We build packaging machinery for contract fillers of injectable drugs. They need an automated production line that takes filled syringes out of their tubs, screws in plunger rods, labels the syringes and stores them ready for packing.

1. Output: 350 syringes a minute, two shifts a day. We expect to sell 12 lines a year.
2. Syringes: glass, 1 ml long, ISO 11040-4; barrel 8.15 mm, flange 13.8 mm, 80 mm below the flange with needle shield. Barrels must not knock together.
3. Tubs: ISO 11040-7, 230 x 260 x 100 mm, opened, with 10 x 10 syringes at 18 x 21 mm pitch. They arrive from the left on a belt 917 mm above the floor. Empty tubs, nests inside, must leave without stopping the line.
4. Plunger rods: loose, in bulk; 6 mm over the ribs, 12 mm thumb pad, right-hand thread, four turns.
5. Labels: 30 mm long, on 38 mm web, reels with 76 mm core. Print batch data, wrap each label round the barrel, check rod and label, and remove faulty syringes automatically.
6. Storage: at least three minutes of output. Packers take syringes off at the right, 900 to 1,100 mm above the floor.
7. Space: 10.5 m long, 4.4 m deep, 2.7 m high. No section brought into the hall may exceed 1,000 kg.
8. Supplies: 380 V three-phase, 7 kW in all; air at 6 bar.
9. Safety: openings to ISO 13857. Any emergency stop halts the whole line.
10. After a jam, the line restarts without retiming.
11. Exposed surfaces are wiped with alcohol daily.
12. Our shop welds, machines, cuts and folds sheet, works plastics and assembles. Local suppliers cast, mould, print, grind, harden, cut gears, coat and sell standard automation parts.

The designer's answer:

**What 350 a minute demands**

One syringe passes every 0.171 s, a row of ten every 1.71 s and a tub every 17.1 s. These times decide most of the line; the syringe weighs only 6 g.

**Layout and transport**

1. *Three stations.* Unloading, assembly with labelling, and storage each get a base. A single 9 m base would break the 1,000 kg limit. Twelve servo axes and the other drives are split between three switchgear bays.

2. *Syringes hang by their flanges.* Rails stand 9 mm apart. Queued flanges touch while the barrels stay 13.8 - 8.15 = 5.65 mm apart. A flat accumulation table would let the barrels meet.

3. *Gravity chutes with two elevators.* Main chutes fall at 15 to 23 degrees on PTFE-coated stainless rails. Gravity alone would need about 7.8 m x tan 15.5° = 2.2 m of fall, and the syringes start at 1.1 m. Two inclined pairs of soft belts grip the barrels and regain 0.62 and 0.94 m. Some 35 syringes on the longer one pull about 1 N down the slope, so its 3 N m drives mainly overcome belt drag.

**Emptying a tub in 17 seconds**

4. *Pick whole rows.* Single picking leaves 0.171 s a move. Lifting a whole nest leaves ten rows to merge. Two 190 mm jaws reach 1.1 mm under each flange rim and clear the nest's collars by 0.3 mm; a sensor bar finds the rows.

5. *Traverse and lift.* At 20 m/s², an average row needs two 288 mm traverses at 1.5 m/s (0.53 s), two 190 mm and two 91 mm lifts at 1 m/s (0.76 s), and 0.1 s for the jaws: 1.4 s. Ten rows take 14 s.
   - Traverse: about 17 kg x 20 = 340 N before the rotor's share; the belt drive gives 430 N rated, 600 N peak.
   - Lift: about 8.2 kg x 29.8 = 245 N before the screw's and rotor's share; the ball screw drive gives 350 N rated, 1,050 N peak, and has a brake.

6. *Tub change.* Pushing out, returning and bringing in the next tub take about 0.6 + 0.6 + 1.7 = 2.9 s of the remaining 3.1 s. About seven empties stack up, only two minutes' worth. After that each tub pushes the last one out through a rear tunnel.

**Screwing without stopping**

7. *A continuous turret of 18 heads.* It turns at 19.4 rpm. One fixed screwing place would need 1,400 rpm for four turns, with no time left for transfer. A motor on every head would need 18 rotating drives.

8. *Three rollers travel with three barrels.* They follow for two pitches and return during the third. At a barrel speed of 1,000 rpm, 0.34 s gives 5.7 turns. The return needs about 0.25 kg m² x 143 rad/s² = 36 N m plus the rotor's share; the geared servo gives 44 N m rated, 130 N m peak. On the way back the rollers would rub along the barrels that they pass. The controller therefore turns them the other way, 184/25 = 7.4 times as fast as shuttle and turret pass each other, so that they roll: at most 143 x 0.086 x 7.4 = 91 rad/s, or 870 rpm.

9. *Cam-guided heads.* Aluminium fingers with V notches clamp the rod, then ease so that it slides without turning, then open. A weight presses it down with 1 N. The heads follow an open lifting cam by gravity: its 60 mm blends ask for 0.233²/0.06 = 0.9 m/s², far below g. Each head slides about 470 km a year (250 days), hence hardened 10 mm stems in ball bushes.

10. *Turret drive.* Raising three heads takes about 3 x 5.4 N x tan 28° x 0.115 m = 1 N m. The clutch slips at 30 N m, ahead of a 1 kW servo with 50:1 reduction. Preloaded taper bearings carry the spindle.

11. *Matched wheels.* Receiving and discharge wheels have 9 and 12 pockets at the turret's 62.8 mm pitch. Their clutches slip at 5 N m, or 56 and 42 N at the pockets. All three clutches re-engage in one position, so timing survives a jam.

**Rods, labels and rejects**

12. *Rod feeder.* A disc turns inside a fixed ledge; rods drop into the 7 mm gap and hang by their pads. A cleated belt refills the bowl from a hopper.

13. *Label wrap.* Barrels spin on backup rollers against a belt running at 1.8 times their speed. Over 54 mm of travel this rolls 43 mm of surface, enough for a 30 mm label. A sprung dancer separates the heavy reel from the indexing feed.

14. *Rejects.* One camera checks the rod, another the label. A length of chute rail draws back and drops a faulty syringe into a bin.

**Three minutes of storage**

15. *Fifteen sloping lanes.* A selector delivers batches of eleven. Seven batches a lane make 1,155 syringes, or 3.3 minutes. A batch arrives every 1.9 s; the farthest lane costs 0.43 s of travel out and back.

**Guarding, wiring and air**

16. Polycarbonate doors have coded switches, and a light curtain watches the tub entry. Three linked safety relays make any stop button halt the line. Buffer gates run at 1.5 bar because the end gate stands outside the guard.

17. The turret, wheel, label, shuttle and traverse motors hang below the decks, so their cables stay inside the bases. Pendant and upper door cables run down the guard posts. Carriers for the moving cables of traverse, lift, shuttle and lane selector remain to be detailed: their runs, bend radii and brackets.

**Making twelve lines a year**

Nothing here repays a dedicated mould or press tool.

- Frames: welded S235 tube, legs 76 x 76 x 6 mm, painted and enclosed.
- Decks: 20 mm stainless 304, laser-cut; the central deck's motor seats are machined in one set-up to hold the wheel centres.
- Covers: 2 mm stainless, laser-cut and rolled.
- Seven identical spindles: turned, with all shaft seats in one set-up. They serve wheels, label rollers, reels and rod feeder.
- Turret carrier: 40 mm aluminium, all head bores milled in one set-up.
- Pocket rings, stars and guides: routed acetal.
- Lifting cam: 16MnCr5, turned, milled and case-hardened. Chuck cam: milled 7075.
- Shuttle gears: turned and hobbed, 128 and 32 teeth.
- Lane strips: sawn HDPE.
- Bought: servos, gearheads, bearings, guideways, cylinders, belts, cameras, printer and switchgear.

**Assembly and service**

1. Weld the frames and fit their feet. Build each deck on trestles.
2. On the central deck, fit turret spindle, roller shuttle and lifting cam, then the labeller and wheel spindles.
3. Fit the discharge wheel, then the turret with its heads, then the receiving wheel and its guides; then add the chuck cam, cameras and chutes.
4. Lower the decks onto the frames; add switchgear, guards, covers and pendants.
5. Dock feeder and elevators, fit the window masks, and complete the wiring.

One hand knob holds each star wheel, but neither lifts straight out: the receiving wheel's guides must come off first, and so must the out chute, whose nose lies over the discharge wheel's lower star. Holes in the spindle housings reach the coupling screws.

**Check against the brief**

| Need | Verdict |
|---|---|
| 350 a minute | To be tested; tub change has about 0.2 s to spare, and rod feeding and batch sliding are unproven. Life in two shifts isn't shown: each head makes 4.7 million cycles a year, for which its springs, followers and ball bushes have to be calculated |
| No knocking barrels | To be tested; 5.65 mm apart when hanging straight, but they can swing, and about 5 degrees bring the 7 mm needle shields together, 80 mm down, and 6 degrees the barrels. The swing of a syringe that meets a queue has to be worked out; if it reaches that, chutes and lanes need guides for the barrels |
| Tub height; empties leave | Height met: 917 mm. Removal missed: the tunnel drops the tubs on the floor. Its mouth needs a wheeled bin; the bin's size, and how a full one is swapped in the 17 s between two tubs, have to be worked out. At 3.5 tubs a minute, a 1.5 m table would be full in under two minutes |
| Four rod turns | To be tested; 5.7 available. Returning rollers brush passing barrels; at matched speed they should roll past without turning them |
| Label print and wrap | To be tested; 43 mm of rolling is available for a 30 mm label |
| Checks and rejects | To be tested; the label camera looks about 80 mm ahead of the gate, leaving some 0.16 s. The gate must also open, drop one syringe and shut before the next comes 0.171 s later; its timing is still to be calculated |
| Storage and take-off | Height met: 983 mm. Storage to be tested: 3.3 minutes if every batch slides up tight |
| Space | Met: about 9.35 x 4.0 x 2.45 m, pendants swung out |
| 1,000 kg a section | To be weighed; heaviest estimated at 800 kg |
| Air at 6 bar | Met: regulated to 5 bar, and to 1.5 bar in the buffer |
| 380 V three-phase | Open: drives and control supplies take 230 V. Between phase and neutral they would get 380/√3 = 219 V; the buyer must say whether there is a neutral. Without one, transformers must be added |
| 7 kW | To be measured; motor ratings total 8.2 kW, but the turret's clutch limits it to about 61 W, and the wheels' clutches limit them to 36 W together: 8.2 - 2.5 + 0.1 = 5.8 kW before controls and losses. At 11 A each, the three 24 V supplies add 3 x 0.26 = 0.8 kW, which makes 6.6 kW. Losses could use up the rest, so the mean load of the axes must be established before release |
| ISO 13857 | Missed: hands can reach the moving belts of the rod hopper and the elevators. Both need enclosures with switched doors; the hopper's must stop its belt alone, so that rods can be refilled while the line runs. How chutes and hanging barrels pass the elevators' enclosures, and the hopper's own safety circuit, have to be worked out. Track slots are at most 20 mm wide, but the storage exit leaves 183 mm above the lanes and 151 mm below them, more than the 120 mm opening that the tables cover. The selector is about 0.95 m inside; this needs a risk assessment, and screens above and below the lanes must cut every gap to 120 mm, for which 0.85 m is enough. How they clear the end gate's air tubes and the hanging barrels has to be worked out |
| Line-wide stop | To be tested at commissioning; the three relays are linked for it |
| Restart without retiming | To be tested |
| Alcohol wiping | To be tested on paint and glazing |

The turret clutch still allows 30/0.18 = 167 N at a pocket. It protects the machine, but a trapped syringe may break. At commissioning the clutch's setting therefore comes down to just above the highest torque measured in starting, running and emergency stops, and is then tried on trapped syringes.

The model that follows still lacks the tub bin, the screens at the storage exit, the enclosures of hopper and elevators and the cable carriers, which must all be added before release.

design.py (build123d, millimetres) builds the pieces and their assembly, and ends with product, the parts list, where each made piece names the folder of its shop programs. Its other words: bodies: what moves as one, the first standing still; joins: how the copies of a body hold; joints: a tree, each at 0 in the pose drawn; stops: copies that meet at the end of a range; couples: gears, screws, belts and cables; followers: pushed along until they touch; springs: their two ends; cables: drawn only; order: each copy with the way it comes from, and how far; show: about six seconds of the product at work; yearly: how many are made in a year; spec: the ratings, loads, sizes and flows of such a product; drives: what moves each axis; tools: tool points with their payload; tolerances: datums, sizes and fits that matter, by piece. Part 1 of 7:

FILE: design.py
"""Prefilled-syringe line: denester, elevator, rod assembly and labelling, elevator, buffer. 350 syringes a minute."""
from collections import defaultdict, namedtuple
from contextlib import contextmanager
from functools import cache, wraps
from math import acos, atan2, cos, degrees, hypot, pi, radians, sin, sqrt, tan

from build123d import *


# ---- The work
BARREL_D, FLANGE_D, FLANGE_T, SYRINGE_L = 8.15, 13.8, 2, 80  # ISO 11040-4, 1 ml long, filled to 0.4 ml, with its needle shield
ROD_D, PAD_D = 6, 12  # plunger rod: over its four ribs, thumb pad
TRACK_GAP, ROD_GAP, GUIDE_PLAY = 9, 7, 0.5

# ---- Threads and screws
PITCH = {3: 0.5, 4: 0.7, 5: 0.8, 6: 1, 8: 1.25, 10: 1.5, 12: 1.75, 16: 2}
CLEARANCE = {3: 3.4, 4: 4.5, 5: 5.5, 6: 6.6, 8: 9, 10: 11, 12: 13.5, 16: 17.5}
CAP_HEAD = {3: 5.5, 4: 7, 5: 8.5, 6: 10, 8: 13, 10: 16, 12: 18, 16: 24}
BUTTON_HEAD = {4: 7.6, 5: 9.5, 6: 10.5, 8: 14}
HEX_KEY = {3: 2.5, 4: 3, 5: 4, 6: 5, 8: 6, 10: 8, 12: 10, 16: 14}
SCREW_LENGTHS = {"Cap": {3: (10,), 4: (16, 30, 50), 5: (20, 90), 6: (25, 40), 8: (20, 35, 55)},
                 "Button": {4: (12,), 5: (10, 16), 6: (16,)}, "Countersunk": {5: (12, 35)}, "Set": {3: 5, 8: 8}}
SCREW_STANDARD = {"Cap": "ISO4762", "Button": "ISO7380", "Countersunk": "ISO10642", "Set": "ISO4026"}
NUT_COLLAR, NUT_H = (5.5, 0.9), 3.2  # M4 press-in nut, wherever a sheet is thinner than its screw
WASHER_T = 1.6
STOP_D, SHORT_STOP_H, LIGHT_STUD, STOUT_STUD = 20, 12, (6, 8), (8, 8)  # end stops; thread and length of their studs
RUNNING_PLAY, BEARING_FIT = 0.05, 0.01  # bearing seats are k6 and M7
LEAD_IN = 0.5  # chamfer on shaft ends, spigots and bores

# ---- Materials with their finishes
STAINLESS = ("stainless steel 304", "brushed stainless steel")
TURNED_STAINLESS = ("stainless steel 303", "stainless steel")
SPRING_STAINLESS = ("stainless spring steel 301", "stainless steel")
ALUMINIUM = ("aluminium 6061-T6", "anodised aluminium")
FRAME_STEEL = ("mild steel S235", "grey paint")
GALVANISED = ("galvanised steel DX51D", "zinc steel")
BLACK_ACETAL = ("acetal (POM)", "black plastic")
WHITE_ACETAL = ("acetal (POM)", "white plastic")
GLAZING, AMBER_GLAZING, BLUE_GLAZING = ("PC", "clear"), ("PC", "clear #f5c890 plastic"), ("PC", "clear #7070ff plastic")
MOTOR_CASE, MOTOR_SHAFT = ("black paint", "aluminium"), ("bright steel", "steel")
MINT, PEACH, LILAC, STONE, ROSE, IVORY = (("stainless steel 304", f"{colour} paint") for colour in ("#c0f8f4", "#fddfc4", "#d3d5f5", "#d9d3cb", "#e8d5e2", "#e9ebe0"))

RIGHT, LEFT, BACK, FRONT, UP, DOWN = (1, 0, 0), (-1, 0, 0), (0, 1, 0), (0, -1, 0), (0, 0, 1), (0, 0, -1)
ON_BASE = (Align.CENTER, Align.CENTER, Align.MIN)
FLIP = Rot(180, 0, 0)
FACING_FRONT, FACING_BACK, FACING_RIGHT, FACING_LEFT = (Rot(0, 0, turn) * Rot(90, 0, 0) for turn in (0, 180, 90, -90))  # a plate stood up, its y upward

# ---- Stations: centre, widths of base, guard and deck, underside, top, fascia height, width of the round corner covers
Station = namedtuple("Station", "name x width guard deck bottom top fascia corner")
DENESTER = Station("Denester", -3665, 1170, 1160, 1190, 80, 1915, 60, 130)
CENTRAL = Station("Central", 0, 1240, 1280, 1310, 180, 2040, 80, 105)
BUFFER = Station("Buffer", 3635, 1220, 1220, 1230, 125, 1985, 80, 130)
DEPTH = 1200
DECK_Z, DECK_T, SKIRT_H, SKIN = 650, 20, 50, 2  # all units stand on one floor
LEG, LEG_YS, RAIL, RAIL_ZS, PAD_T, CASTOR_IN = 76, (-500, 380), 60, (250, 580), 16, 100
POST, POST_WALL, POST_R, POST_FOOT, ROOF_T, TOP_RAIL = 70, 4, 16, 8, 3, (40, 60)
POST_Y = (DEPTH - POST) / 2
PANE_T, DOOR_GAP, MULLION_Y, DOOR_SWING, HINGE_RISE = 8, 4, 135, 110, 8
DOOR_Z, CENTRAL_DOOR_Z = DECK_Z + 6, 1267
HINGE_ZS = {DENESTER: (850, 1645), CENTRAL: (900, 1745), BUFFER: (895, 1655)}
CENTRAL_HINGE_ZS, HANDLE_Z, CENTRAL_HANDLE_Z, HANDLE_PITCH = (1345, 1890), {DENESTER: 1250, CENTRAL: 1335, BUFFER: 1270}, 1615, 130
HATCHES = {DENESTER: (-160, 45, 157, 397), BUFFER: (-160, 70, 217, 497)}
VENTS = {DENESTER: (-330, 252), BUFFER: (355, 318)}
INLETS = {DENESTER: ((366, 182), (303, 182)), BUFFER: ((-390, 245), (-330, 245))}  # mains and air
PANEL_PLUGS, PANEL_SCREWS, CORNER_PLUG_Z = (472, 400), (408, (337, 459)), 313  # on the front of the central base
RAIL_WALL, SWITCH_PLATE_T, WIRING_SLOT = 5, 4, (455, 20, 15)  # the slot's half sizes and radius
SWITCH_PLATE_Y, DRIVE_ROW_Z, WIRING_SLOT_Z, DIN_Z = LEG_YS[1] + RAIL / 2, 515, 385, 290
SWITCHGEAR = [("Terminal row", -370), ("Circuit breaker", -280), ("Contactor", -205), ("Control supply", -125), ("Safety relay", -55), ("Fieldbus terminals", 55)]
GROMMET_D = 30
VALVES_AT, VALVE_XS = (-200, -420), range(-55, 56, 22)
BUTTONS = {DENESTER: [("Push button", x, 535) for x in (-405, -220, -170)] + [("Push button", -267, 547)], BUFFER: [("Main switch", 400, 500)]}
MAIN_SWITCH_ZS, CORNER_IN = {DENESTER: 570, CENTRAL: 470}, 64  # on the fixed end covers, so that the rear panels lift off free
BAY_ZS, BAY_GROMMETS, MAINS_GROMMET = (192, 240), [(x, 565) for x in (-100, 50, 200)], (390, 447)  # the floor of the switchgear bay
PANE_BUTTONS = {(CENTRAL, "rear"): [("Stop button", 500, 1400)], (BUFFER, "left"): [("Stop button", 490, 1300)],
                (BUFFER, "right"): [("Stop button", -490, 1320), ("Push button", -490, 1265)]}
WINDOWS = {"Denester right": (28, 900, 1040), "Central left": (36, 935, 1215), "Central right": (28, 745, 985), "Central rear": (45, 1115, 1250), "Buffer left": (36, 1270, 1495)}  # half width, sill, head
MASK_XS, MASK_ZS = (9, 69), (-185, 150)  # from a track's running edge: masks narrow each window to a slot of 20 at most, 120 or more from what moves (ISO 13857)
PANE_WAYS = {DENESTER: (0, 20), CENTRAL: (22.5, 15.5), BUFFER: (17, 17)}  # the slopes along which the side panes go on over the tracks

# ---- Pendants: swivel on the roof, heading of the arm, reach, top of the case, its depth and height, way that the screen faces, its two tubes
Pendant = namedtuple("Pendant", "at heading reach top deep high facing tubes")
PENDANTS = {DENESTER: Pendant((-495, -515), -90, 410, 1607, 100, 390, 180, ("Middle", "Short")), CENTRAL: Pendant((535, -515), 0, 555, 1677, 140, 370, 0, ("Long", "Middle"))}
ARM_D, ARM_SOCKET_D, ARM_RISE, ROOF_PAD_T, PENDANT_W, PENDANT_SWING, SWIVEL_STOP_R = 66, 83, 77, 10, 420, 90, 62
PENDANT_BUTTONS = [("Stop button", 160), ("Push button", 100)]  # stop and reset

TURRET_AT, TURRET_R, HEADS = (60, 130), 180, 18
HEAD_STEP = 360 / HEADS
RECEIVE_ANGLE, DISCHARGE_ANGLE = 200, -40  # where the star wheels meet the turret, which turns clockwise
HANG_Z, ROD_Z, STAR_T = 300, 375, 10  # undersides of finger flange and thumb pad
POCKET_D, RIM_GAP = 8.6, 0.5
CARRIER_Z, CARRIER_T, CARRIER_D = 250, 40, 330
STEM_D, STEM_RS, STROKE = 10, (128, 108), 50
STEM_BUSH_D, STEM_BUSH_L, STEM_FLATS = 17, 55, (4.5, 1.5)
FOLLOWER_Z, FOLLOWER_D = 225, 10
LIFT_CAM_Z, LIFT_CAM_OD, LIFT_CAM_ID, LIFT_CAM_SEAT, RAMP_ANGLE, RAMP_BLEND = 150, 242, 216, 86, 28, 60
LIFT_CAM_ANGLE = RECEIVE_ANGLE + 45  # middle of its high dwell: a head starts down once its rod is out of the star
FINGER_Z, FINGER_T, BLOCK_Z, BLOCK_T = 354, 8, 386, 20
PIVOT_R, PIVOT_Y, PIVOT_D, SPRING_ARM = 152, 10, 5, 13
SPRING_D, SPRING_WIRE, SPRING_COILS, SPRING_FREE = 4.5, 0.4, 12.5, 21.5
SPRING_SEAT, FINGER_SWING = 2.5, 15.5  # the floor of the spring's socket from a finger's middle; degrees that a finger can open
LEVER_Z, LEVER_T, LEVER_TIP = 452, 6, (-11, -18)
CHUCK_CAM_Z, CHUCK_CAM_H, CHUCK_CAM_WEB, CAM_BEARING_IN, CAM_PILOT_FLANGE = 409, 62, 14, 17, 5
CLAMPED_R, GUIDING_R, OPEN_R = 136.2, 136.7, 141.3  # the chuck cam's three radii; open, the fingers clear the thumb pad
CHUCK_DWELLS = [(CLAMPED_R, 3, 66), (GUIDING_R, 72, 168), (OPEN_R, 182, 355)]  # a lever's roller runs 3 degrees ahead of its head
BACKUP_D, BACKUP_H, BACKUP_AT = 8, 22, (-6.7, 4.5)  # from the middle of a pocket; the guides reach in over the rollers
TURRET_PILOT, TURRET_PCD, HOUSING_H = 110, 145, 225
TAPER_ZS, TAPER_W = (79, 198.75), 18.25  # 30207

# ---- Roller shuttle
SLEW_Z, SLEW_H, SLEW_PCDS = 20, 28, (139, 217)
MODULE, GEAR_TEETH, PINION_TEETH, GEAR_T, GEAR_BORE, BACKLASH = 2, 128, 32, 15, 190, 0.1
SHUTTLE_ANGLE, SHUTTLE_SWING, SHUTTLE_TOP, SHUTTLE_POSTS = RECEIVE_ANGLE - 5 * HEAD_STEP, 40, 238, [(190, -115), (190, 115)]
SHUTTLE_RUN_UP, POST_SPIGOT_D, POST_SOCKET, SLEW_D, GEAR_LIP = 5, 20, 2, 240, 3
GEAR_CENTRES, PINION_ANGLE = MODULE * (GEAR_TEETH + PINION_TEETH) / 2, SHUTTLE_ANGLE + 55 * 360 / GEAR_TEETH
SPIN_ROLLER_D, SQUEEZE = 50, 0.6  # every soft roller and belt is drawn this far into what it drives
SPIN_R = TURRET_R + (SPIN_ROLLER_D + BARREL_D) / 2 - SQUEEZE

# ---- Spindle: one design under star wheels, label rollers, reels and feeder disc
DRIVE_PILOT, DRIVE_PCD, DRIVE_SHAFT, DRIVE_FLANGE_T = 80, 100, 19, 10  # IEC 60072 face flange FT100
SPINDLE_TOP, SPINDLE_NOSE, SPINDLE_BEARINGS, DOWEL_R = 215, 20, (80, 181), 19
COUPLING_Z, CLAMP_SCREWS, CLUTCH_SCREWS = 17, (14, (26, 58)), (23, (11, 54))  # the hubs' tangential screws: off the axis, heights
SEAT_RELIEF = 1  # between and ahead of bearing seats
WHEEL_TRIP, TURRET_TRIP = 5, 30  # N m at which the overload clutches let go

# ---- Star wheels and labeller. The wheels have the turret's pitch, and so its rim speed
RECEIVE_R, RECEIVE_POCKETS, DISCHARGE_R, DISCHARGE_POCKETS = 90, 9, 120, 12
RAMP_DWELL, POCKET_LIP, ROD_TOOTH = 14, 0.8, 3  # degrees of level floor ahead of a pocket, its height over the pocket's, the rod star's rim over its pitch circle
RECEIVE_AT = (TURRET_AT[0] + (TURRET_R + RECEIVE_R) * cos(radians(RECEIVE_ANGLE)), TURRET_AT[1] + (TURRET_R + RECEIVE_R) * sin(radians(RECEIVE_ANGLE)))
DISCHARGE_AT = (TURRET_AT[0] + (TURRET_R + DISCHARGE_R) * cos(radians(DISCHARGE_ANGLE)), TURRET_AT[1] + (TURRET_R + DISCHARGE_R) * sin(radians(DISCHARGE_ANGLE)))
INFEED_Y, OUTFEED_Y = RECEIVE_AT[1], DISCHARGE_AT[1] - DISCHARGE_R
HUB_D, HUB_FLANGE_D, HORN_Z, TURRET_GUIDE_Z, GUIDE_T = 48, 78, SPINDLE_TOP, 280, 8
TOP_GUIDE_Z, ROD_GUIDE_Z = HANG_Z - GUIDE_T - 1, ROD_Z - GUIDE_T - 1  # flanges and pads pass 1 over the guides
TURRET_GUIDE_LUGS, BARREL_GUIDE_LUGS, ROD_GUIDE_LUGS, DISCHARGE_GUIDE_LUGS = (262, (28, 90)), (135, (222, 330)), (135, (150, 285)), (192, (192, 277))
DISCHARGE_HORN_LUGS = (160, (181, 202))
WRAP_ANGLE, LABEL_ROLLER_D, WEB_Z, WEB_W = 243, 60, 247, 38
WRAP_BELT, WRAP_DIP, WRAP_ENDS, NOSE_ROLLER_D, NOSE_FLANGE = (2, 32), 3, (-32, 33), 20, 3  # the barrels press the belt's run aside over 54 of their way
PULL_AT, UNWIND_AT, REWIND_AT, WEB_IDLERS = (-120, -175), (437, -405), (-310, -330), [(-10, -512), (0, -164)]
WEB_IDLER_D, IDLER_JOURNAL, PINCH_POST_X = 26, 9.8, -80
PINCH_X = SQUEEZE - (LABEL_ROLLER_D + WEB_IDLER_D) / 2
PEEL_AT, PRINTER_AT, COLUMN_AT = (60, -150), (150, -330), (250, 420)
CAMERAS = [((-20, -105), 12, "Guide post", TOP_GUIDE_Z), ((500, -30), 226, "Horn post", HORN_Z)]  # one sees the rod over the star, the other the label under the out chute's rails
PEEL_L, GAP_SENSOR_AT = 136, (-30, -250)

# ---- Dancer: a sprung loop of web between the heavy reel and the indexing feed. Places count from its pivot along the arm
DANCER_AT, DANCER_SWING = (-150, -432), 50
DANCER_REST = -90 - DANCER_SWING / 2
DANCER_HOOK_X, DANCER_ROLLER_X, DANCER_STOP_X = 66, 120, 102
DANCER_BAR, DANCER_TOP = 30, HORN_Z + GUIDE_T
DANCER_STOP_Y = DANCER_BAR / 2 + SHORT_STOP_H + 10
DANCER_SPRING_D, DANCER_WIRE = 20, 1.8

# ---- Elevators: low end of the beam, climb in degrees, length, the legs' places, height of the brace
Elevator = namedtuple("Elevator", "name start climb length legs brace")
ELEVATORS = (Elevator("First", (-2730, INFEED_Y, 795), 28, 1440, (-2450, -1630), 405), Elevator("Second", (1137, OUTFEED_Y, 636), 31, 1940, (1440, 2660), 290))
BEAM_HALF, BEAM_T, BEAM_OUT, PULLEY_IN, PULLEY_D, GRIP_BELT = 27, 4, 82, 58, 60, (4, 20)
PULLEY_Y = PULLEY_D / 2 + GRIP_BELT[0] + BARREL_D / 2 - SQUEEZE
BACKING_BAR = 248
GRIP_W = -13  # lower edge of the belts: they grip the barrel low, so that its flange rides clear of them
YOKE_IN, CLAMP_IN, UPRIGHT_IN, MID_BEAM_W, LOW_BEAM_W = 315, 380, 245, -157, -293
STAND_LEG, STAND_HALF, STAND_FOOT_Z = 60, 250, 85
# ---- Chutes: upper end of the running edge, fall in degrees, length, places of the bridges, and the angles by which the two ends are undercut
Chute = namedtuple("Chute", "start fall length bridges undercuts", defaults=[(0, 0)])
CHUTE_RAIL, BRIDGE_T, LOW_BRIDGE, TALL_BRIDGE, STAND_T, ROD_STAND_T = (6, 30), 10, 14, 40, 5, 8
DOCK_T, DOCK_SCREWS = 8, [(12, -16), (32, -22)]
RAIL_JOINT = 2  # between one rail and the next; a flange bridges 10
RAIL_BEVEL, COVER_ROD = 1, 632


def on_belts(lift, top, past=12, w=BEAM_HALF):
    """Where a rail's tip stands over an elevator's belts: they have the barrel before the lower rail ends, and until its flange is on the upper one."""
    spot = (lift.length - PULLEY_IN + past, 0, w) if top else (PULLEY_IN + 18, 0, w - 1)
    return tuple((Pos(*lift.start) * Rot(0, -lift.climb, 0) * Pos(*spot)).position)


def chute_between(start, end, bridges, undercuts):
    run, fall = hypot(end[0] - start[0], end[1] - start[1]), start[2] - end[2]
    return Chute(start, degrees(atan2(fall, run)), int(hypot(run, fall)), bridges, undercuts)


PICK_RAIL = Chute((DENESTER.x, INFEED_Y, 1100), 0, 298, (250, 285))
FIRST_CHUTE = chute_between((DENESTER.x + PICK_RAIL.length + RAIL_JOINT, INFEED_Y, 1099), on_belts(ELEVATORS[0], False), (135, 240, 450, 620), (21, 42))
LONG_CHUTE = chute_between(on_belts(ELEVATORS[0], True), (RECEIVE_AT[0] - RECEIVE_R - FLANGE_D / 2 - 0.6, INFEED_Y, DECK_Z + HANG_Z + 2.2), (235, 335, 735, 1025, 1155), (62, 45))
OUT_CHUTE = chute_between((DISCHARGE_AT[0] + 25, OUTFEED_Y, DECK_Z + HANG_Z - STAR_T - 1), on_belts(ELEVATORS[1], False), (215, 277, 427, 587, 777), (50, 44))
SPOUT = Chute((2803, OUTFEED_Y, 1622), 45, 266, (100,), (20, 62))  # runs on down to the buffer's rail
SLIPPERY = ("stainless steel 304", "light grey paint")  # PTFE on the gravity chutes

# ---- Twin-rod cylinder of the gates, and the reject gate in the out chute
STOPPER_STROKE, STOPPER_NOSE, STOPPER_AXIS, STOPPER_YOKE, STOPPER_FORCE = 12, 20, 8, 7, 75
REJECT_GAP, REJECT_BRIDGES, REJECT_BIN_AT = (120, 200), (60, 105), (530, -210)
SHELF_HALF = (OUT_CHUTE.bridges[0] - REJECT_BRIDGES[1]) / 2

CONVEYOR_Y, CONVEYOR_XS, CONVEYOR_ZS, CONVEYOR_INSIDE, CHEEK_T, TUB_TRACK = -250, (-1155, 276), (740, 915), 292, 6, 257
DRUM_D, DRUM_LEAD_R, BELT_W, BELT_T, DRUM_XS, CONVEYOR_LEGS, RAIL_BRACKETS = 80, 15, 280, 2, (-1100, 230), (-460, 60), (-866, -200)
CURTAIN_X, TUB_GATE_X, BOOM_REACH = -520, -125, 235
TUB, TUB_X, NEST_PITCH, NEST_Z = (230, 260, 100), 105, (18, 21), 1005  # ISO 11040-7 tub with a nest of 10 x 10
COLLAR_D, TUB_CORNER_R, TUB_BODY = 11, 12, (107, 128)  # the nest's collars carry the flanges; half sizes of the tub under its rim
BELT_TOP, LAST_ROW_Y = CONVEYOR_ZS[1] + BELT_T, CONVEYOR_Y + 4.5 * NEST_PITCH[1]
TRAVERSE, LIFT, PICK_LIFT, SET_DOWN_LIFT, JAW_STROKE = (-190, 200), (-79, 115), -75, 24, 2.5
SLIDE_HALF, LIFT_ARM_T, GRIPPER_HALF, JAW_REBATE = 62, 25, 36, 68
HEAD_OFFSET = SLIDE_HALF + LIFT_ARM_T + GRIPPER_HALF
JAW_BACK, JAW_LIP, JAW_GROOVE, JAW_PAD = 10, COLLAR_D / 2 + 0.3, (8, 8), 1.5  # shut, from the row's middle: back, lip, the groove's floor and its height
TRAVERSE_RAILS, TRAVERSE_BELT_X, TRAVERSE_PULLEYS = (250, 370), 310, (8, -522)
GUIDE_H, LONG_RAIL_SCREWS = 28, (-240, -120, 120, 240)  # size 15 profile rail, holes at a pitch of 60
TRAVERSE_BLOCKS, CARRIAGE_HALF, SHAFT_NOTCH = 45, 75, 15
TOOTH_PITCH, PULLEY_TEETH, TOOTHED_D, BELT_SLOT = 5, 32, 49.8, (2, 14)  # HTD 5M
TOOTHED_BELT = (1.7, 15)  # its back alone; the teeth of belts and pulleys are left out
CARRIAGE_Z, CARRIAGE_T, COLUMN_X, COLUMN_H, SCREW_X = DECK_Z + GUIDE_H, 15, 410, 300, 340
BUMPER_D, BUMPER_L, BUMPER_Z, TWIN_STOPS = 40, 25, GUIDE_H + CARRIAGE_T / 2, 11  # on the carriages of traverse and lane selector
SLIDE_Z, JAW_Z = CARRIAGE_Z + CARRIAGE_T + 12 - LIFT[0], NEST_Z - 1 - PICK_LIFT  # the lips close 1 under the flanges
PUSHER_X, PUSHER_Z, PUSHER_YS, PUSH, STACK_LIFT = -70, 1115, (-460, 315), 605, 120
SHAFT_XS, SHAFT_YS, SHAFT_H = (-280, -35, 245), (190, 520), 1190
TUNNEL_YS, TUNNEL_HALF, TUNNEL_H = (440, 495, 1340), 122, 112  # empty tubs leave by it: start of floor and hood, and a mouth 850 from the stacker

# ---- Rod feeder and hopper, behind the central station
ROD_ENTRY, ROD_RUN, FEEDER_R, BOWL_D, BOWL_ZS = 110, 1150, 340, 770, (1130, 1480)
FEEDER_W, FEEDER_DEEP, FEEDER_ZS, FEEDER_TOP_T, LEDGE_T, TONGUE = 790, 560, (180, 965), 8, 4, 212
LINER_R, WIPER_GAP, WIPER_T, WIPER_ANGLES, LID_LUGS = FEEDER_R + PAD_D / 2 + 2, 3.2, 25, (-22, 30), (370.2, (60, 180, 300))
HOPPER_TOP, HOPPER_CLIMB, HOPPER_RUN, HOPPER_T, HOPPER_FEET = (1800, 1840), 70, 1200, 4, (210, (1870, 2510), 130)
SPOUT_YS, SPOUT_Z = (1572, 1625), BOWL_ZS[1] + PANE_T + 6  # the hopper's mouth, just over the bowl's lid

# ---- Buffer. Places run down the bed from its upper end, heights from its running face
BED = Chute((BUFFER.x - 798, OUTFEED_Y, 1480), 17, 310, (215, 248))
GATE_BRIDGE_U, GATE_PIN_W, GATE_PIN_D = 280, -10, 8
LANES, LANE_PITCH, STRIP_H, BED_END = 15, 30, 25, 1700
STRIP_W = LANE_PITCH - TRACK_GAP
BED_HALF, FRAME_HALF, BED_SIDE_T = 250, 330, 4
HEAD_PLATE_U, FOOT_PLATE_U, COMB_US, COMB_T = 490, 1335, (915, 1650), 15
SELECTOR_RAIL_W, SELECTOR_STOP_W, SELECTOR_BELT_W, SELECTOR_PULLEY_Y, GATE_LIFT = -170, -210, -265, (TRAVERSE_PULLEYS[0] - TRAVERSE_PULLEYS[1]) / 2, 45
GATE_FORCE, PIN_FORCE = 30, 22  # the buffer's air is set to 1.5 bar, so that its gates hurt neither a finger nor the glass
BED_CLAMPS = [(565, -170), (1200, -170)]
SELECT = (LANES - 1) * LANE_PITCH / 2

# ---- Cable ways
GROMMETS = {DENESTER: {"shaft": (-157, 280), "stacker": (TUB_X, 280), "drum": (190, -450), "sensor": (-350, 40), "vibrator": (365, 200), "gate": (-170, -20), "stack": (-115, 320)},
            CENTRAL: {"shuttle": (257, 165), "printer": (150, -440), "Camera-1": (-58, -78), "Camera-2": (520, 30), "in chute": (-520, 110), "out chute": (535, -287),
                      "label": (30, -250), "rear": (-500, 520)},
            BUFFER: {"selector": (-120, 82), "gates": (-380, -260), "foot": (230, -420)}}
MAINS_D, POWER_D, SIGNAL_D, SENSOR_D, AIR_D, EARTH_D = 12, 7, 5, 4, 6, 3.5
PAN_RUN_Z, MAINS_RUN_ZS = 290, (140, 200)  # the mains run under the bay's floor, or on it
SHEATH = {MAINS_D: "black rubber", POWER_D: "#e07820 plastic", SIGNAL_D: "#308850 plastic", SENSOR_D: "grey plastic", AIR_D: "#4080d0 plastic", 10: "#4080d0 plastic", EARTH_D: "#a8c820 plastic"}


# ======== Pieces: the list, and the hole series that the screws of the layout ask of each
PIECES, HOLE_SERIES = {}, defaultdict(dict)
Drilling = namedtuple("Drilling", "at along d depth through tap tap_depth kind counterbore countersink")


def polar(radius, angle, about=(0, 0)):
    return about[0] + radius * cos(radians(angle)), about[1] + radius * sin(radians(angle))


def bolt_circle(diameter, count, start=0):
    return [polar(diameter / 2, start + 360 * k / count) for k in range(count)]


def grid(xs, ys):
    return [(x, y) for x in xs for y in ys]


def both(size, middle=0):
    return middle - size, middle + size


def drillings(name, blank):
    """The holes of a piece, each from the face where it enters; a tapped hole goes through if too little floor would be left."""
    found = {}
    for kind, d, start, along, reach, head in HOLE_SERIES[name].values():
        walls = sorted({round((point - start).dot(along), 3) for point, _ in blank.find_intersection_points(Axis(start, along))})
        walls = [w for w in walls if w > -0.3 - (head if kind == "counterbored" else 0)]
        if len(walls) < 2 or walls[0] > reach:
            continue
        entry, tap, tap_depth = walls[0], 0, 0
        if kind == "tapped":
            tap, tap_depth = d, round(reach - entry + 2 * PITCH[d], 1)
            d, depth = round(d - PITCH[d], 2), tap_depth + 3 * PITCH[d]
            through = walls[1] - entry < depth + 0.3 * d + 1
            if through:
                depth = tap_depth = walls[1] - entry
        elif kind in ("drilled", "reamed", "socket"):
            through = walls[1] <= reach + 0.01
            depth = min(reach, walls[1]) - entry
        elif kind == "slanted":
            entry -= 1
            through, depth = True, walls[1] - entry + d / 2
        else:
            through, depth = True, max(w for w in walls if w < reach + 0.3 or w == walls[1]) - entry
        at = start + along * entry
        middle = tuple(round(v, 1) + 0 for v in at + along * depth / 2)
        found.setdefault(middle, Drilling(at, along, d, round(depth, 3), through, tap, round(tap_depth, 3), kind,
                                          (round(1.6 * d + 0.5), -entry) if kind == "counterbored" and entry < -0.3 else None,
                                          head if kind == "countersunk" and entry < 0.3 else 0))
    return list(found.values())


def drill_section(hole):
    """Half the section of a hole, down from its mouth."""
    r, out = hole.d / 2, 0.2 * hole.d
    mouth = (hole.tap or hole.d) / 2
    points = grid((0, mouth), [-r if hole.kind == "slanted" else 0])
    if hole.counterbore:
        points = [(0, 0), (hole.counterbore[0] / 2, 0), (hole.counterbore[0] / 2, hole.counterbore[1]), (r, hole.counterbore[1])]
    if hole.countersink:
        points = [(0, 0), (hole.countersink / 2, 0), (r, hole.countersink / 2 - r)]
    if hole.through:
        return outline(points + [(mouth, hole.depth + out), (0, hole.depth + out)])
    if hole.tap:
        points += [(mouth, hole.tap_depth), (r, hole.tap_depth)]
    return outline(points + [(r, hole.depth), (0, hole.depth + (0 if hole.kind == "socket" else r / tan(radians(59))))])


def listed(build, entry):
    name = build.__name__[5:].replace("_", " ").capitalize()
    PIECES[name] = entry
    blank = cache(build)

    @cache
    @wraps(build)
    def piece():
        holes = piece.holes()
        with BuildPart() as drilled:
            add(blank())
            if holes:
                add([Solid.revolve(Plane.XZ * drill_section(h).face(), 360, Axis.Z).moved(Plane(h.at, z_dir=h.along).location) for h in holes], mode=Mode.SUBTRACT)
        if "bought" in entry and any(h.tap for h in holes):
            entry["threads"] = entry.get("threads", []) + [thread(h.tap, h.at, h.at + h.along * h.tap_depth, male=False) for h in holes if h.tap]
        return drilled.part

    piece.title, piece.entry, piece.blank, piece.holes = name, entry, blank, lambda: drillings(name, blank())
    return piece


def made(stock, **more):
    return lambda build: listed(build, {"folder": build.__name__[5:], "material": stock[0], "finish": stock[1], **more})


def bought(article, grams, finish="stainless steel", material="stainless steel", **more):
    return lambda build: listed(build, {"bought": article, "grams": grams, "finish": finish, "material": material, **more})


def standard(article):
    return lambda build: listed(build, {"bought": article})


def thread(d, start, end, male=True, pitch=None):
    return {"male": male, "d": d, "pitch": pitch or PITCH[d], "from": list(start), "to": list(end)}


# ======== Features that many pieces share
def outline(corners):
    """A polygon; a third number at a corner rounds it."""
    with BuildSketch() as sketch:
        points = [c[:2] for c in corners]
        clockwise = sum(a[0] * b[1] - b[0] * a[1] for a, b in zip(points, points[1:] + points[:1])) < 0
        Polygon(*(points[::-1] if clockwise else points), align=None)
        for x, y, radius in (c for c in corners if len(c) == 3):
            fillet(sketch.vertices().sort_by_distance((x, y, 0))[0], radius)
    return sketch.sketch


def oblong(x0, x1, y0, y1, radius=0):
    with BuildSketch() as sketch, Locations(((x0 + x1) / 2, (y0 + y1) / 2)):
        RectangleRounded(x1 - x0, y1 - y0, radius) if radius else Rectangle(x1 - x0, y1 - y0)
    return sketch.sketch


def disc(d, x=0, y=0):
    with BuildSketch() as sketch, Locations((x, y)):
        Circle(d / 2)
    return sketch.sketch


def sector(inner, outer, start, end, radius=2):
    with BuildSketch() as sketch:
        with BuildLine():
            near, far = (CenterArc((0, 0), r, start, end - start) for r in (inner, outer))
            Line(near @ 0, far @ 0)
            Line(near @ 1, far @ 1)
        make_face()
        if radius:
            fillet(sketch.vertices(), radius)
    return sketch.sketch


def plate(shape, thickness, *openings):
    with BuildPart() as part:
        with BuildSketch():
            add(shape)
            for opening in openings:
                add(opening, mode=Mode.SUBTRACT)
        extrude(amount=thickness)
    return part.part


def tube(width, height, wall, length, radius=None):
    """A length of box section along z."""
    radius = radius or 2 * wall
    return plate(oblong(*both(width / 2), *both(height / 2), radius), length, oblong(*both(width / 2 - wall), *both(height / 2 - wall), radius - wall))


def turned(start, outside, bore=(), edge=LEAD_IN):
    """A piece turned about z from start upward; outside and bore are steps of (diameter, up to z). Outer corners are chamfered."""
    def stepped(steps):
        return [(d / 2, z) for (d, top), low in zip(steps, [start] + [s[1] for s in steps]) for z in (low, top)]

    corners = stepped(outside) + stepped(bore or [(0, outside[-1][1])])[::-1]
    with BuildPart() as part:
        with BuildSketch(Plane.XZ) as section:
            Polygon(*corners, align=None)
            for a, b, c in zip(corners[-1:] + corners, corners, corners[1:] + corners[:1]):
                before, after = Vector(b) - Vector(a), Vector(c) - Vector(b)
                if edge and b[0] and before.cross(after).Z > 0 and min(before.length, after.length) > 2.5 * edge:
                    chamfer(section.vertices().sort_by_distance((*b, 0))[0], edge)
        revolve(axis=Axis.Z)
    return part.part


def ring(outer, inner, height, start=0, edge=0):
    return turned(start, [(outer, start + height)], [(inner, start + height)], edge)


def folded(line, thickness, width, radius=None):
    """Sheet bent along a middle line in XY, width high; radius is the inner one."""
    with BuildPart() as part:
        with BuildSketch():
            with BuildLine() as middle:
                FilletPolyline(*line, radius=(radius or thickness) + thickness / 2)
            trace(middle.edges(), line_width=thickness)
        extrude(amount=width)
    return part.part


def footed(wall, x0, x1, foot, thickness, *openings):
    """An upright sheet in XZ (y from 0 to thickness) with a foot bent toward +y from x0 to x1; wall lists its upper corners from the x1 side."""
    radius = 1.5 * thickness
    with BuildPart() as part:
        bend = folded([(thickness / 2, 5 * thickness), (thickness / 2, thickness / 2), (foot, thickness / 2)], thickness, x1 - x0, radius)
        add(bend.moved(Plane.YZ.offset(x0).location))
        extrude(Plane.XZ * outline([(x0, 5 * thickness), (x1, 5 * thickness), *wall]), amount=-thickness)
        for opening in openings:
            extrude(Plane.XZ * opening, amount=-thickness, mode=Mode.SUBTRACT)
    return part.part


def block(x0, x1, y0, y1, z0, z1, radius=0, mode=Mode.ADD):
    """A feature of the part in hand: a pad or pocket between these faces."""
    extrude(Plane.XY.offset(z0) * oblong(x0, x1, y0, y1, radius), amount=z1 - z0, mode=mode)


def boss(d, z0, z1, x=0, y=0, on=Plane.XY, mode=Mode.ADD):
    """A feature of the part in hand: a round boss or bore."""
    extrude(on.offset(z0) * disc(d, x, y), amount=z1 - z0, mode=mode)


# ======== Screws. All are A2-70; those on moving bodies and on the linear feeder go in with thread locker
def socket_screw(section, key, top, depth):
    with BuildPart() as screw:
        revolve(Plane.XZ * outline(section), Axis.Z)
        with BuildSketch(Plane.XY.offset(top)):
            RegularPolygon(key / 2, 6, major_radius=False)
        extrude(amount=-depth, mode=Mode.SUBTRACT)
    return screw.part


def shank(d, length):
    return [(0, -length), (0.4 * d, -length), (d / 2, 0.1 * d - length)]


def make_cap_screw(d, length):
    r = CAP_HEAD[d] / 2
    return socket_screw(shank(d, length) + [(d / 2, 0), (r, 0), (r, 0.9 * d), (0.9 * r, d), (0, d)], HEX_KEY[d], d, 0.55 * d)


def make_button_screw(d, length):
    r, high = BUTTON_HEAD[d] / 2, 0.55 * d
    return socket_screw(shank(d, length) + [(d / 2, 0), (r, 0), (r, 0.2 * high), (0.8 * r, 0.65 * high), (0.45 * r, high), (0, high)], HEX_KEY[d] - 1, high, 0.3 * d)


def make_countersunk_screw(d, length):
    return socket_screw(shank(d, length) + [(d / 2, -0.62 * d), (1.12 * d, 0), (0, 0)], HEX_KEY[d] - 1, 0, 0.4 * d)


@bought("stainless press-in nut M4 with a knurled collar", 1, threads=[thread(4, (0, 0, NUT_COLLAR[1]), (0, 0, -NUT_H), False)])
def make_press_nut():
    return turned(-NUT_H, [(8, 0), NUT_COLLAR], [(4, NUT_COLLAR[1])], 0)


def make_set_screw(d, length):
    return socket_screw(shank(d, length) + [(d / 2, 0), (0, 0)], d / 2, 0, 0.45 * d)


# ======== Base frames
def leg_x(station):
    return station.width / 2 - SKIN - LEG / 2


def post_x(station):
    return (station.guard - POST) / 2


def leg(station):
    return tube(LEG, LEG, 6, DECK_Z - DECK_T - 2 * PAD_T - station.bottom - 20, 8)


@made(FRAME_STEEL)
def make_denester_leg():
    return leg(DENESTER)


@made(FRAME_STEEL)
def make_central_leg():
    return leg(CENTRAL)


@made(FRAME_STEEL)
def make_denester_rail():
    return tube(RAIL, RAIL, RAIL_WALL, 2 * leg_x(DENESTER) - LEG)


@made(FRAME_STEEL)
def make_central_rail():
    return tube(RAIL, RAIL, RAIL_WALL, 2 * leg_x(CENTRAL) - LEG)


@made(FRAME_STEEL)
def make_buffer_rail():
    return tube(RAIL, RAIL, RAIL_WALL, 2 * leg_x(BUFFER) - LEG)


@made(FRAME_STEEL)
def make_side_rail():
    return tube(RAIL, RAIL, RAIL_WALL, LEG_YS[1] - LEG_YS[0] - LEG)


@made(FRAME_STEEL)
def make_foot_pad():
    """One at each end of a leg: for its foot and castor, and for the deck."""
    return plate(oblong(-CASTOR_IN - 30, LEG / 2, *both(LEG / 2), 8), PAD_T)


@made(GALVANISED)
def make_floor_pan():
    return plate(oblong(*both(495), LEG_YS[0] - 20, LEG_YS[1] + 20, 10), SKIN, disc(130, *TURRET_AT))  # room to plug in the turret's motor, and to lower it


@made(GALVANISED)
def make_bay_floor():
    """Closes the switchgear bay from below; x runs to the back."""
    front, back, half = LEG_YS[1] + (LEG + SKIN) / 2, DEPTH / 2 - 2 * SKIN, DENESTER.width / 2 - 2 * SKIN
    with BuildPart() as tray:
        with Locations((0, 0, -half)):
            add(folded([(front, BAY_ZS[1]), (front, BAY_ZS[0]), (back, BAY_ZS[0])], SKIN, 2 * half))
        for side in (-1, 1):
            extrude(Plane.XZ * outline([(back - 30, side * half), (back, side * half), (back, side * (half - 30))]), amount=-BAY_ZS[1], mode=Mode.SUBTRACT)
    return tray.part


def levelling_foot(base, stud):
    with BuildPart() as foot:
        revolve(Plane.XZ * outline([(0, 0), (base / 2, 0), (base / 2, 14), (14, 30), (8, 30), (8, 38 + stud), (7, 39 + stud), (0, 39 + stud)]), Axis.Z)
        with BuildSketch(Plane.XY.offset(30)):
            RegularPolygon(12, 6, major_radius=False)
        extrude(amount=9)
    return foot.part


@bought("stainless machine foot M16 x 200, base 100 on rubber, 1200 kg", 900, "dark grey steel", threads=[thread(16, (0, 0, 39), (0, 0, 239))])
def make_machine_foot():
    return levelling_foot(100, 200)


@bought("stainless machine foot M16 x 120, base 80 on rubber, 800 kg", 560, "dark grey steel", threads=[thread(16, (0, 0, 39), (0, 0, 159))])
def make_stand_foot():
    return levelling_foot(80, 120)


def nut(flats, bore, height):
    with BuildPart() as part:
        with BuildSketch():
            RegularPolygon(flats / 2, 6, major_radius=False)
            Circle(bore / 2, mode=Mode.SUBTRACT)
        extrude(amount=height)
    return part.part


@standard("ISO4032 M16")
def make_foot_nut():
    return nut(24, 16, 14.8)


@standard("ISO4032 M3")
def make_follower_nut():
    return nut(5.5, 3, 2.4)


@bought("transport castor, wheel 75, stem M12, 200 kg", 700, "black plastic", "PA6", threads=[thread(12, (0, 0, 0), (0, 0, 16))])
def make_castor():
    with BuildPart() as castor:
        add(turned(-18, [(60, 0), (12, 16)]))
        for side in (-22, 18):
            extrude(Plane.XZ.offset(side) * outline([(-20, -16), (20, -16), (-5, -68, 6), (-25, -68, 6)]), amount=4)
        boss(75, -16, 16, -15, -58, Plane.XZ)
        boss(12, -24, 24, -15, -58, Plane.XZ)
    return castor.part


# ======== Decks and skins
def deck_plate(station, *openings):
    cable_ways = [disc(20, x, y) for x, y in grid(both(post_x(station)), both(POST_Y))] + [disc(GROMMET_D, *spot) for spot in GROMMETS[station].values()]
    return plate(oblong(*both(station.deck / 2 - SKIN), *both(DEPTH / 2 + 8), 24), DECK_T, *cable_ways, *openings)


def band(width, depth, height, radius):
    """Half of a band that runs round a deck or a roof."""
    x, y = (width - SKIN) / 2, (depth - SKIN) / 2
    return folded([(-x, -0.5), (-x, -y), (x, -y), (x, -0.5)], SKIN, height, radius)


@made(MINT)
def make_denester_skirt():
    return band(DENESTER.deck, DEPTH + 20, SKIRT_H, 23)


@made(LILAC)
def make_central_skirt():
    return band(CENTRAL.deck, DEPTH + 20, SKIRT_H, 23)


@made(STONE)
def make_buffer_skirt():
    return band(BUFFER.deck, DEPTH + 20, SKIRT_H, 23)


def skin_height(station):
    return DECK_Z - SKIRT_H - station.bottom


def end_cover(station, fan=0):
    """One side of a base with both its round corners."""
    back, y = -station.corner - 25, (DEPTH - SKIN) / 2
    with BuildPart() as cover:
        add(folded([(back, -y), (-SKIN / 2, -y), (-SKIN / 2, y), (back, y)], SKIN, skin_height(station), 38))
        if fan:
            boss(fan, -5, 5, 0, skin_height(station) / 2, Plane.YZ, Mode.SUBTRACT)
    return cover.part


@made(MINT)
def make_denester_end_cover():
    return end_cover(DENESTER)


@made(LILAC)
def make_central_end_cover():
    return end_cover(CENTRAL, 140)


@made(STONE)
def make_buffer_end_cover():
    return end_cover(BUFFER, 104)


def panel(station, *openings):
    return plate(oblong(*both(station.width / 2 - station.corner), station.bottom, DECK_Z - SKIRT_H, 3), SKIN, *openings)


def hatch_panel(station):
    x, z = VENTS[station]
    return panel(station, oblong(*HATCHES[station], 10), oblong(*both(70, x), *both(70, z), 5))


def rear_panel(station):
    return panel(station, *(oblong(*both(100, x), *both(3, z), 2.5) for x, z in grid((-250, 0, 250), (520, 540, 560))))


@made(PEACH)
def make_denester_front_panel():
    return hatch_panel(DENESTER)


@made(LILAC)
def make_central_front_panel():
    return panel(CENTRAL)


@made(STONE)
def make_buffer_front_panel():
    return hatch_panel(BUFFER)


@made(PEACH)
def make_denester_rear_panel():
    return rear_panel(DENESTER)


@made(LILAC)
def make_central_rear_panel():
    return rear_panel(CENTRAL)


@made(STONE)
def make_buffer_rear_panel():
    return rear_panel(BUFFER)


def hatch(station):
    x0, x1, z0, z1 = HATCHES[station]
    return plate(oblong(x0 + 2, x1 - 2, z0 + 2, z1 - 2, 8), SKIN)


@made(ROSE)
def make_denester_hatch():
    return hatch(DENESTER)


@made(IVORY)
def make_buffer_hatch():
    return hatch(BUFFER)


@made(STAINLESS)
def make_hatch_stop():
    return plate(oblong(-12, 22, -25, 25, 3), 5)


@made(("aluminium 5052-H32", "black anodised aluminium"))
def make_name_plate():
    return plate(oblong(*both(130), *both(40), 6), SKIN)


# ======== Guards
def guard_post(station):
    return tube(POST, POST, POST_WALL, station.top - ROOF_T - DECK_Z - POST_FOOT, POST_R)


@made(STAINLESS)
def make_denester_post():
    return guard_post(DENESTER)


@made(STAINLESS)
def make_central_post():
    return guard_post(CENTRAL)


@made(STAINLESS)
def make_buffer_post():
    return guard_post(BUFFER)


@made(STAINLESS)
def make_post_foot():
    return plate(oblong(*both(POST / 2), *both(POST / 2), POST_R), POST_FOOT, disc(20))


@made(STAINLESS)
def make_denester_top_rail():
    return tube(*TOP_RAIL, POST_WALL, DENESTER.guard - 2 * POST)


@made(STAINLESS)
def make_central_top_rail():
    return tube(*TOP_RAIL, POST_WALL, CENTRAL.guard - 2 * POST)


@made(STAINLESS)
def make_buffer_top_rail():
    return tube(*TOP_RAIL, POST_WALL, BUFFER.guard - 2 * POST)


@made(STAINLESS)
def make_side_top_rail():
    return tube(*TOP_RAIL, POST_WALL, DEPTH - 2 * POST)


def mullion(station):
    return plate(oblong(*both(7.5), *both(15)), station.top - DECK_Z - 20)


@made(STAINLESS)
def make_denester_mullion():
    return mullion(DENESTER)


@made(STAINLESS)
def make_central_mullion():
    return mullion(CENTRAL)


@made(STAINLESS)
def make_buffer_mullion():
    return mullion(BUFFER)


@made(STAINLESS)
def make_mullion_foot():
    return plate(oblong(-36, 7.5, *both(20), 3), 4)


@made(STAINLESS)
def make_transom():
    """Carries the lower catches of the central front doors."""
    return plate(oblong(*both(15), *both(7.5)), CENTRAL.guard - 2 * POST)


def roof(station):
    return plate(oblong(*both(station.guard / 2), *both(DEPTH / 2), POST_R), ROOF_T)


@made(STAINLESS)
def make_denester_roof():
    return roof(DENESTER)


@made(STAINLESS)
def make_central_roof():
    return roof(CENTRAL)


@made(STAINLESS)
def make_buffer_roof():
    return roof(BUFFER)


def fascia(station):
    return band(station.guard + 2 * SKIN + 1, DEPTH + 2 * SKIN, station.fascia, POST_R)


@made(STAINLESS)
def make_denester_fascia():
    return fascia(DENESTER)


@made(STAINLESS)
def make_central_fascia():
    return fascia(CENTRAL)


@made(STAINLESS)
def make_buffer_fascia():
    return fascia(BUFFER)


def pane(station, x0, x1, *openings, bottom=DOOR_Z):
    return plate(oblong(x0, x1, bottom, station.top - station.fascia - DOOR_GAP, 6), PANE_T, *openings)


def front_door_width(station):
    return station.guard / 2 - POST - DOOR_GAP / 2


SIDE_DOOR_W = DEPTH / 2 - POST - MULLION_Y - 19


def side_pane(station, y, half, z0, z1):
    """A fixed side pane with the window that the work passes."""
    return pane(station, -POST_Y - 15, MULLION_Y + 13, oblong(*both(half, y), z0, z1, 8))


@made(GLAZING)
def make_denester_door():
    return pane(DENESTER, 2, front_door_width(DENESTER), oblong(*both(10, front_door_width(DENESTER) - 30), *both(30, HANDLE_Z[DENESTER]), 9))  # finger slot


@made(AMBER_GLAZING)
def make_central_door():
    return pane(CENTRAL, 2, front_door_width(CENTRAL), bottom=CENTRAL_DOOR_Z)


@made(BLUE_GLAZING)
def make_buffer_door():
    return pane(BUFFER, 2, front_door_width(BUFFER))


@made(GLAZING)
def make_central_front_pane():
    return plate(oblong(*both(post_x(CENTRAL) + 15), DOOR_Z, CENTRAL_DOOR_Z - DOOR_GAP, 6), PANE_T)


@made(GLAZING)
def make_denester_side_door():
    return pane(DENESTER, 2, SIDE_DOOR_W)


@made(GLAZING)
def make_central_side_door():
    return pane(CENTRAL, 2, SIDE_DOOR_W)


@made(BLUE_GLAZING)
def make_buffer_side_door():
    return pane(BUFFER, 2, SIDE_DOOR_W)


@made(GLAZING)
def make_denester_left_pane():
    return side_pane(DENESTER, CONVEYOR_Y, 180, 730, 1030)


@made(GLAZING)
def make_denester_right_pane():
    return side_pane(DENESTER, INFEED_Y, *WINDOWS["Denester right"])


@made(GLAZING)
def make_central_left_pane():
    return side_pane(CENTRAL, INFEED_Y, *WINDOWS["Central left"])


@made(GLAZING)
def make_central_right_pane():
    return side_pane(CENTRAL, OUTFEED_Y, *WINDOWS["Central right"])


@made(BLUE_GLAZING)
def make_buffer_left_pane():
    return side_pane(BUFFER, OUTFEED_Y, *WINDOWS["Buffer left"])


@made(BLUE_GLAZING)
def make_buffer_right_pane():
    return side_pane(BUFFER, OUTFEED_Y, 268, 870, 1230)


@made(GLAZING)
def make_denester_rear_pane():
    return pane(DENESTER, *both(post_x(DENESTER) + 15), oblong(*both(TUNNEL_HALF + 4, TUB_X), BELT_TOP - 9, BELT_TOP + TUNNEL_H + 4, 6))


@made(AMBER_GLAZING)
def make_central_rear_pane():
    half, *heights = WINDOWS["Central rear"]
    return pane(CENTRAL, *both(post_x(CENTRAL) + 15), oblong(*both(half, round(rod_window()[0])), *heights, 8))


@made(BLUE_GLAZING)
def make_buffer_rear_pane():
    return pane(BUFFER, *both(post_x(BUFFER) + 15))


def rod_window():
    """Where the rod track passes its masks: x, and the run from its start."""
    start = rod_track().start
    run = (start[1] - DEPTH / 2 - 1.5 * PANE_T) / sin(radians(ROD_ENTRY))
    return polar(-run, ROD_ENTRY, start)[0], run


@made(GLAZING)
def make_window_mask():
    """Half the cover of a track window, notched for the rail."""
    return plate(oblong(*MASK_XS, *MASK_ZS, 3), PANE_T, oblong(0, 14, -CHUTE_RAIL[1] - 7, 4, 3.5))


@made(GLAZING)
def make_slotted_mask():
    """Goes down over the beam beside a track."""
    return plate(oblong(MASK_XS[0] + 2, MASK_XS[1], *MASK_ZS, 3), PANE_T, oblong(*both(5.5, bridge_half() + 4), MASK_ZS[0] - 10, 1, 3.5))


# ======== Door and panel fittings
DOOR_HINGE = "round stainless glass-door hinge with a stop at 110 degrees"
QUARTER_TURN = "quarter-turn latch 22"


@bought(DOOR_HINGE, 110)
def make_hinge_foot():
    with BuildPart() as leaf:
        block(-44, -8, -25, 25, 0, 5, 4)
        block(-20, -8, -40, 40, 0, 5)
        for y0, y1 in ((-25, -12), (12, 25)):
            boss(14, y0, y1, 0, HINGE_RISE, Plane.XZ)
            block(-12, -2, y0, y1, 1, 8)
        boss(6, -12, 12, 0, HINGE_RISE, Plane.XZ)
        open_leaf = [polar(reach, DOOR_SWING, polar(HINGE_RISE, DOOR_SWING - 90, (0, HINGE_RISE))) for reach in (6, 18)]
        for y in (-40, 34):
            extrude(Plane.XZ.offset(y) * outline([(-18, 1), (-2, 1), (3, 10), *open_leaf, (-5, 26, 3)]), amount=6)  # horns that stop the leaf
    return leaf.part


@bought(DOOR_HINGE, 140)
def make_hinge_disc():
    with BuildPart() as leaf:
        with BuildSketch(), Locations((26, 0)):
            Ellipse(19, 33)
        extrude(amount=HINGE_RISE)
        block(0, 14, *both(11.9), 1, HINGE_RISE)
        boss(14, *both(11.9), 0, HINGE_RISE, Plane.XZ)
        boss(6.06, -13, 13, 0, HINGE_RISE, Plane.XZ, Mode.SUBTRACT)
    return leaf.part


@bought("bow handle 130 with brass inserts M6", 70, "black plastic", "PA6")
def make_handle():
    half = HANDLE_PITCH / 2
    with BuildPart() as handle:
        extrude(Plane.YZ * outline([(-half - 10, 0), (-half - 10, 42, 22), (half + 10, 42, 22), (half + 10, 0), (half - 10, 0), (half - 10, 29, 9), (10 - half, 29, 9), (10 - half, 0)]), amount=12, both=True)
    return handle.part


DOOR_SWITCH = "coded magnetic safety switch with 50 N door catch, 24 V, two channels"


@bought(DOOR_SWITCH, 110, "grey plastic", "PBT")
def make_door_switch():
    return plate(oblong(*both(35), *both(12), 3), 45)


@bought("coded magnet for a safety switch, brass insert M5", 45, "grey plastic", "PBT")
def make_door_magnet():
    return plate(oblong(*both(32), *both(10), 6), 15)


PANEL_THREAD = [thread(22, (0, 0, 0), (0, 0, -14), pitch=1.5)]


@bought("brass lock nut for M22 x 1.5 fittings", 10, "nickel", "brass", threads=[thread(22, (0, 0, 0), (0, 0, 5), False, 1.5)])
def make_panel_nut():
    return nut(27, 22, 5)


@bought(QUARTER_TURN, 40, "chrome", "zinc", threads=PANEL_THREAD)
def make_latch_barrel():
    return turned(-14, [(22, 0), (30, 5)], [(10.06, -4), (16.1, -1), (10.06, 5)], 0)

@bought(QUARTER_TURN, 16, "black paint", "zinc")
def make_latch_plug():
    with BuildPart() as plug:
        add(turned(-15, [(10, -3.95), (16, -1.05), (10, 5)], edge=0))
        block(*both(3.5), *both(3.5), 5, 10)
    return plug.part


@bought("cranked tongue for a quarter-turn latch", 18, "zinc steel", "steel")
def make_latch_tongue():
    with BuildPart() as tongue:
        extrude(Plane.XZ * outline([(-9, -15), (20, -15), (20, -SKIN - 0.1), (42, -SKIN - 0.1), (42, -5), (23, -5), (23, -18), (-9, -18)]), amount=8, both=True)
    return tongue.part


@bought("cable gland M22 x 1.5 for 10 to 14 mm cable", 55, "nickel", "brass", threads=PANEL_THREAD)
def make_mains_gland():
    return turned(-14, [(22, 0), (36, 6), (30, 24)], [(14, 24)], 1)


@bought("rubber cable grommet for a 30 mm hole", 8, "black rubber", "rubber EPDM")
def make_grommet():
    return turned(-DECK_T, [(GROMMET_D, 0), (GROMMET_D + 8, 3)], [(GROMMET_D - 5, 3)], 1)


@bought("push-in bulkhead union for 10 mm air tube, M22 x 1.5", 45, "nickel", "brass", threads=PANEL_THREAD)
def make_air_inlet():
    return turned(-14, [(22, 0), (27, 5), (18, 16)], [(10.2, 16)])


@bought("lit push button 22 mm, 24 V, 1 NO", 25, "grey plastic", "PA6", threads=PANEL_THREAD)
def make_push_button():
    return turned(-38, [(19, -14), (22, 0), (29, 6), (22, 9)])


@bought("blanking plug M22 x 1.5", 15, "dark grey plastic", "PA6", threads=PANEL_THREAD)
def make_blanking_plug():
    return turned(-14, [(22, 0), (30, 4)], edge=1)


@bought("mushroom emergency stop switch 22 mm, two NC contacts, 24 V", 50, "red plastic", "PA6", threads=PANEL_THREAD)
def make_stop_button():
    return turned(-38, [(19, -14), (22, 0), (29, 11), (20, 20), (40, 34)], edge=2)


@bought("lockable main switch for a 22 mm hole, three poles, 400 V 25 A", 120, "black plastic", "PA6", threads=PANEL_THREAD)
def make_main_switch():
    with BuildPart() as switch:
        add(turned(-38, [(19, -14), (22, 0), (36, 8)]))
        block(*both(4), *both(17), 8, 24, 2)
    return switch.part


def louvred(size, depth):
    with BuildPart() as grille:
        block(*both(size / 2), *both(size / 2), 0, depth, 6)
        block(*both(size / 2 - 22), *both(size / 2 - 22), 0, depth - 3, 3, Mode.SUBTRACT)
        with GridLocations(1, 10, 1, int(size - 44) // 10):
            Box(size - 50, 5, depth, align=ON_BASE, mode=Mode.SUBTRACT)
    return grille.part


@bought("outlet filter grille 180", 150, "#8088a0 plastic", "ABS")
def make_vent_grille():
    return louvred(180, 12)


@bought("hooded filter fan 140, 24 V 5 W", 420, "dark grey plastic", "ABS")
def make_filter_fan():
    return louvred(140, 42)


@bought("filter fan 200, 24 V 12 W", 650, "dark grey plastic", "ABS")
def make_large_filter_fan():
    return louvred(200, 34)


# ======== Signal towers
LAMP_H, LAMP_THREAD = 40, (48, 6)


def lamp_thread(z, male=False):
    return thread(LAMP_THREAD[0], (0, 0, z), (0, 0, z - LAMP_THREAD[1]), male, 2)


def with_lamp_socket(body, top):
    with BuildPart() as part:
        add(body)
        boss(LAMP_THREAD[0], top - LAMP_THREAD[1] - 1, top, mode=Mode.SUBTRACT)
    return part.part


def tower_base(pole, top):
    return with_lamp_socket(turned(0, [(64, 8), (22, pole), (68, top)], [(10, pole), (0, top)], 2), top)


@bought("LED signal tower 70 on a short pole, 24 V 6 W", 420, "black plastic", "PC", threads=[lamp_thread(100)])
def make_short_tower_base():
    return tower_base(55, 100)


@bought("LED signal tower 70 on a tall pole, 24 V 6 W", 520, "white plastic", "PC", threads=[lamp_thread(290)])
def make_tall_tower_base():
    return tower_base(200, 290)


def lamp(word, colour):
    return bought(f"{word} screw-on tier for a signal tower 70", 70, f"{colour} plastic", "PC", threads=[lamp_thread(0, True), lamp_thread(LAMP_H)])


def lens():
    return with_lamp_socket(turned(-LAMP_THREAD[1], [(LAMP_THREAD[0], 0), (68, LAMP_H)], edge=2), LAMP_H)


@lamp("green", "#18b818")
def make_green_lamp():
    return lens()


@lamp("amber", "#f0d020")
def make_amber_lamp():
    return lens()


@lamp("red", "#e01020")
def make_red_lamp():
    return lens()


@lamp("frosted", "#d8dcf0")
def make_frosted_lamp():
    return lens()


# ======== Pendants
SWIVEL = "support-arm roof swivel 66 with friction brake"


@made(STAINLESS)
def make_roof_pad():
    return plate(oblong(*both(75), *both(75), 15), ROOF_PAD_T, disc(30))


@bought(SWIVEL, 500, "black paint", "aluminium")
def make_swivel_base():
    return turned(0, [(100, 8), (74, 30)], [(30, 10), (64.1, 20), (50.06, 30)], 0)


def elbow():
    """A feature: a cast elbow whose two centre lines meet at the origin, coming from below and leaving along x."""
    with BuildPart() as cast:
        with BuildSketch(Plane.XY.offset(-42)):
            Circle(38)
            Circle(20, mode=Mode.SUBTRACT)
        revolve(axis=Axis((42, 0, -42), BACK), revolution_arc=90)
        add(turned(42, [(ARM_SOCKET_D, 90)], [(40, 50), (ARM_D + 0.1, 90)], 0).rotate(Axis.Y, 90))
    return cast.part


@bought(SWIVEL, 900, "#d3d5f5 paint", "aluminium")
def make_swivel_elbow():
    with BuildPart() as head:
        add(turned(10.05, [(50, 15.1), (64, 19.95), (50, 30), (78, ARM_RISE - 42)], [(30, ARM_RISE - 42)], 0))
        block(-SWIVEL_STOP_R - 8, -30, *both(8), 30.5, 35, 2)  # finger between the stops
        with Locations((0, 0, ARM_RISE)):
            add(elbow())
    return head.part


@bought("support-arm elbow 66", 950, "#d3d5f5 paint", "aluminium")
def make_arm_elbow():
    with BuildPart() as part:
        add(elbow())
        add(turned(-110, [(ARM_SOCKET_D, -42)], [(ARM_D + 0.1, -70), (40, -42)], 0))
    return part.part


@bought("support-arm case coupling 66", 650, "#d3d5f5 paint", "aluminium")
def make_case_coupling():
    return turned(0, [(94, 8), (60, 40), (ARM_SOCKET_D, 110)], [(40, 70), (ARM_D + 0.1, 110)])
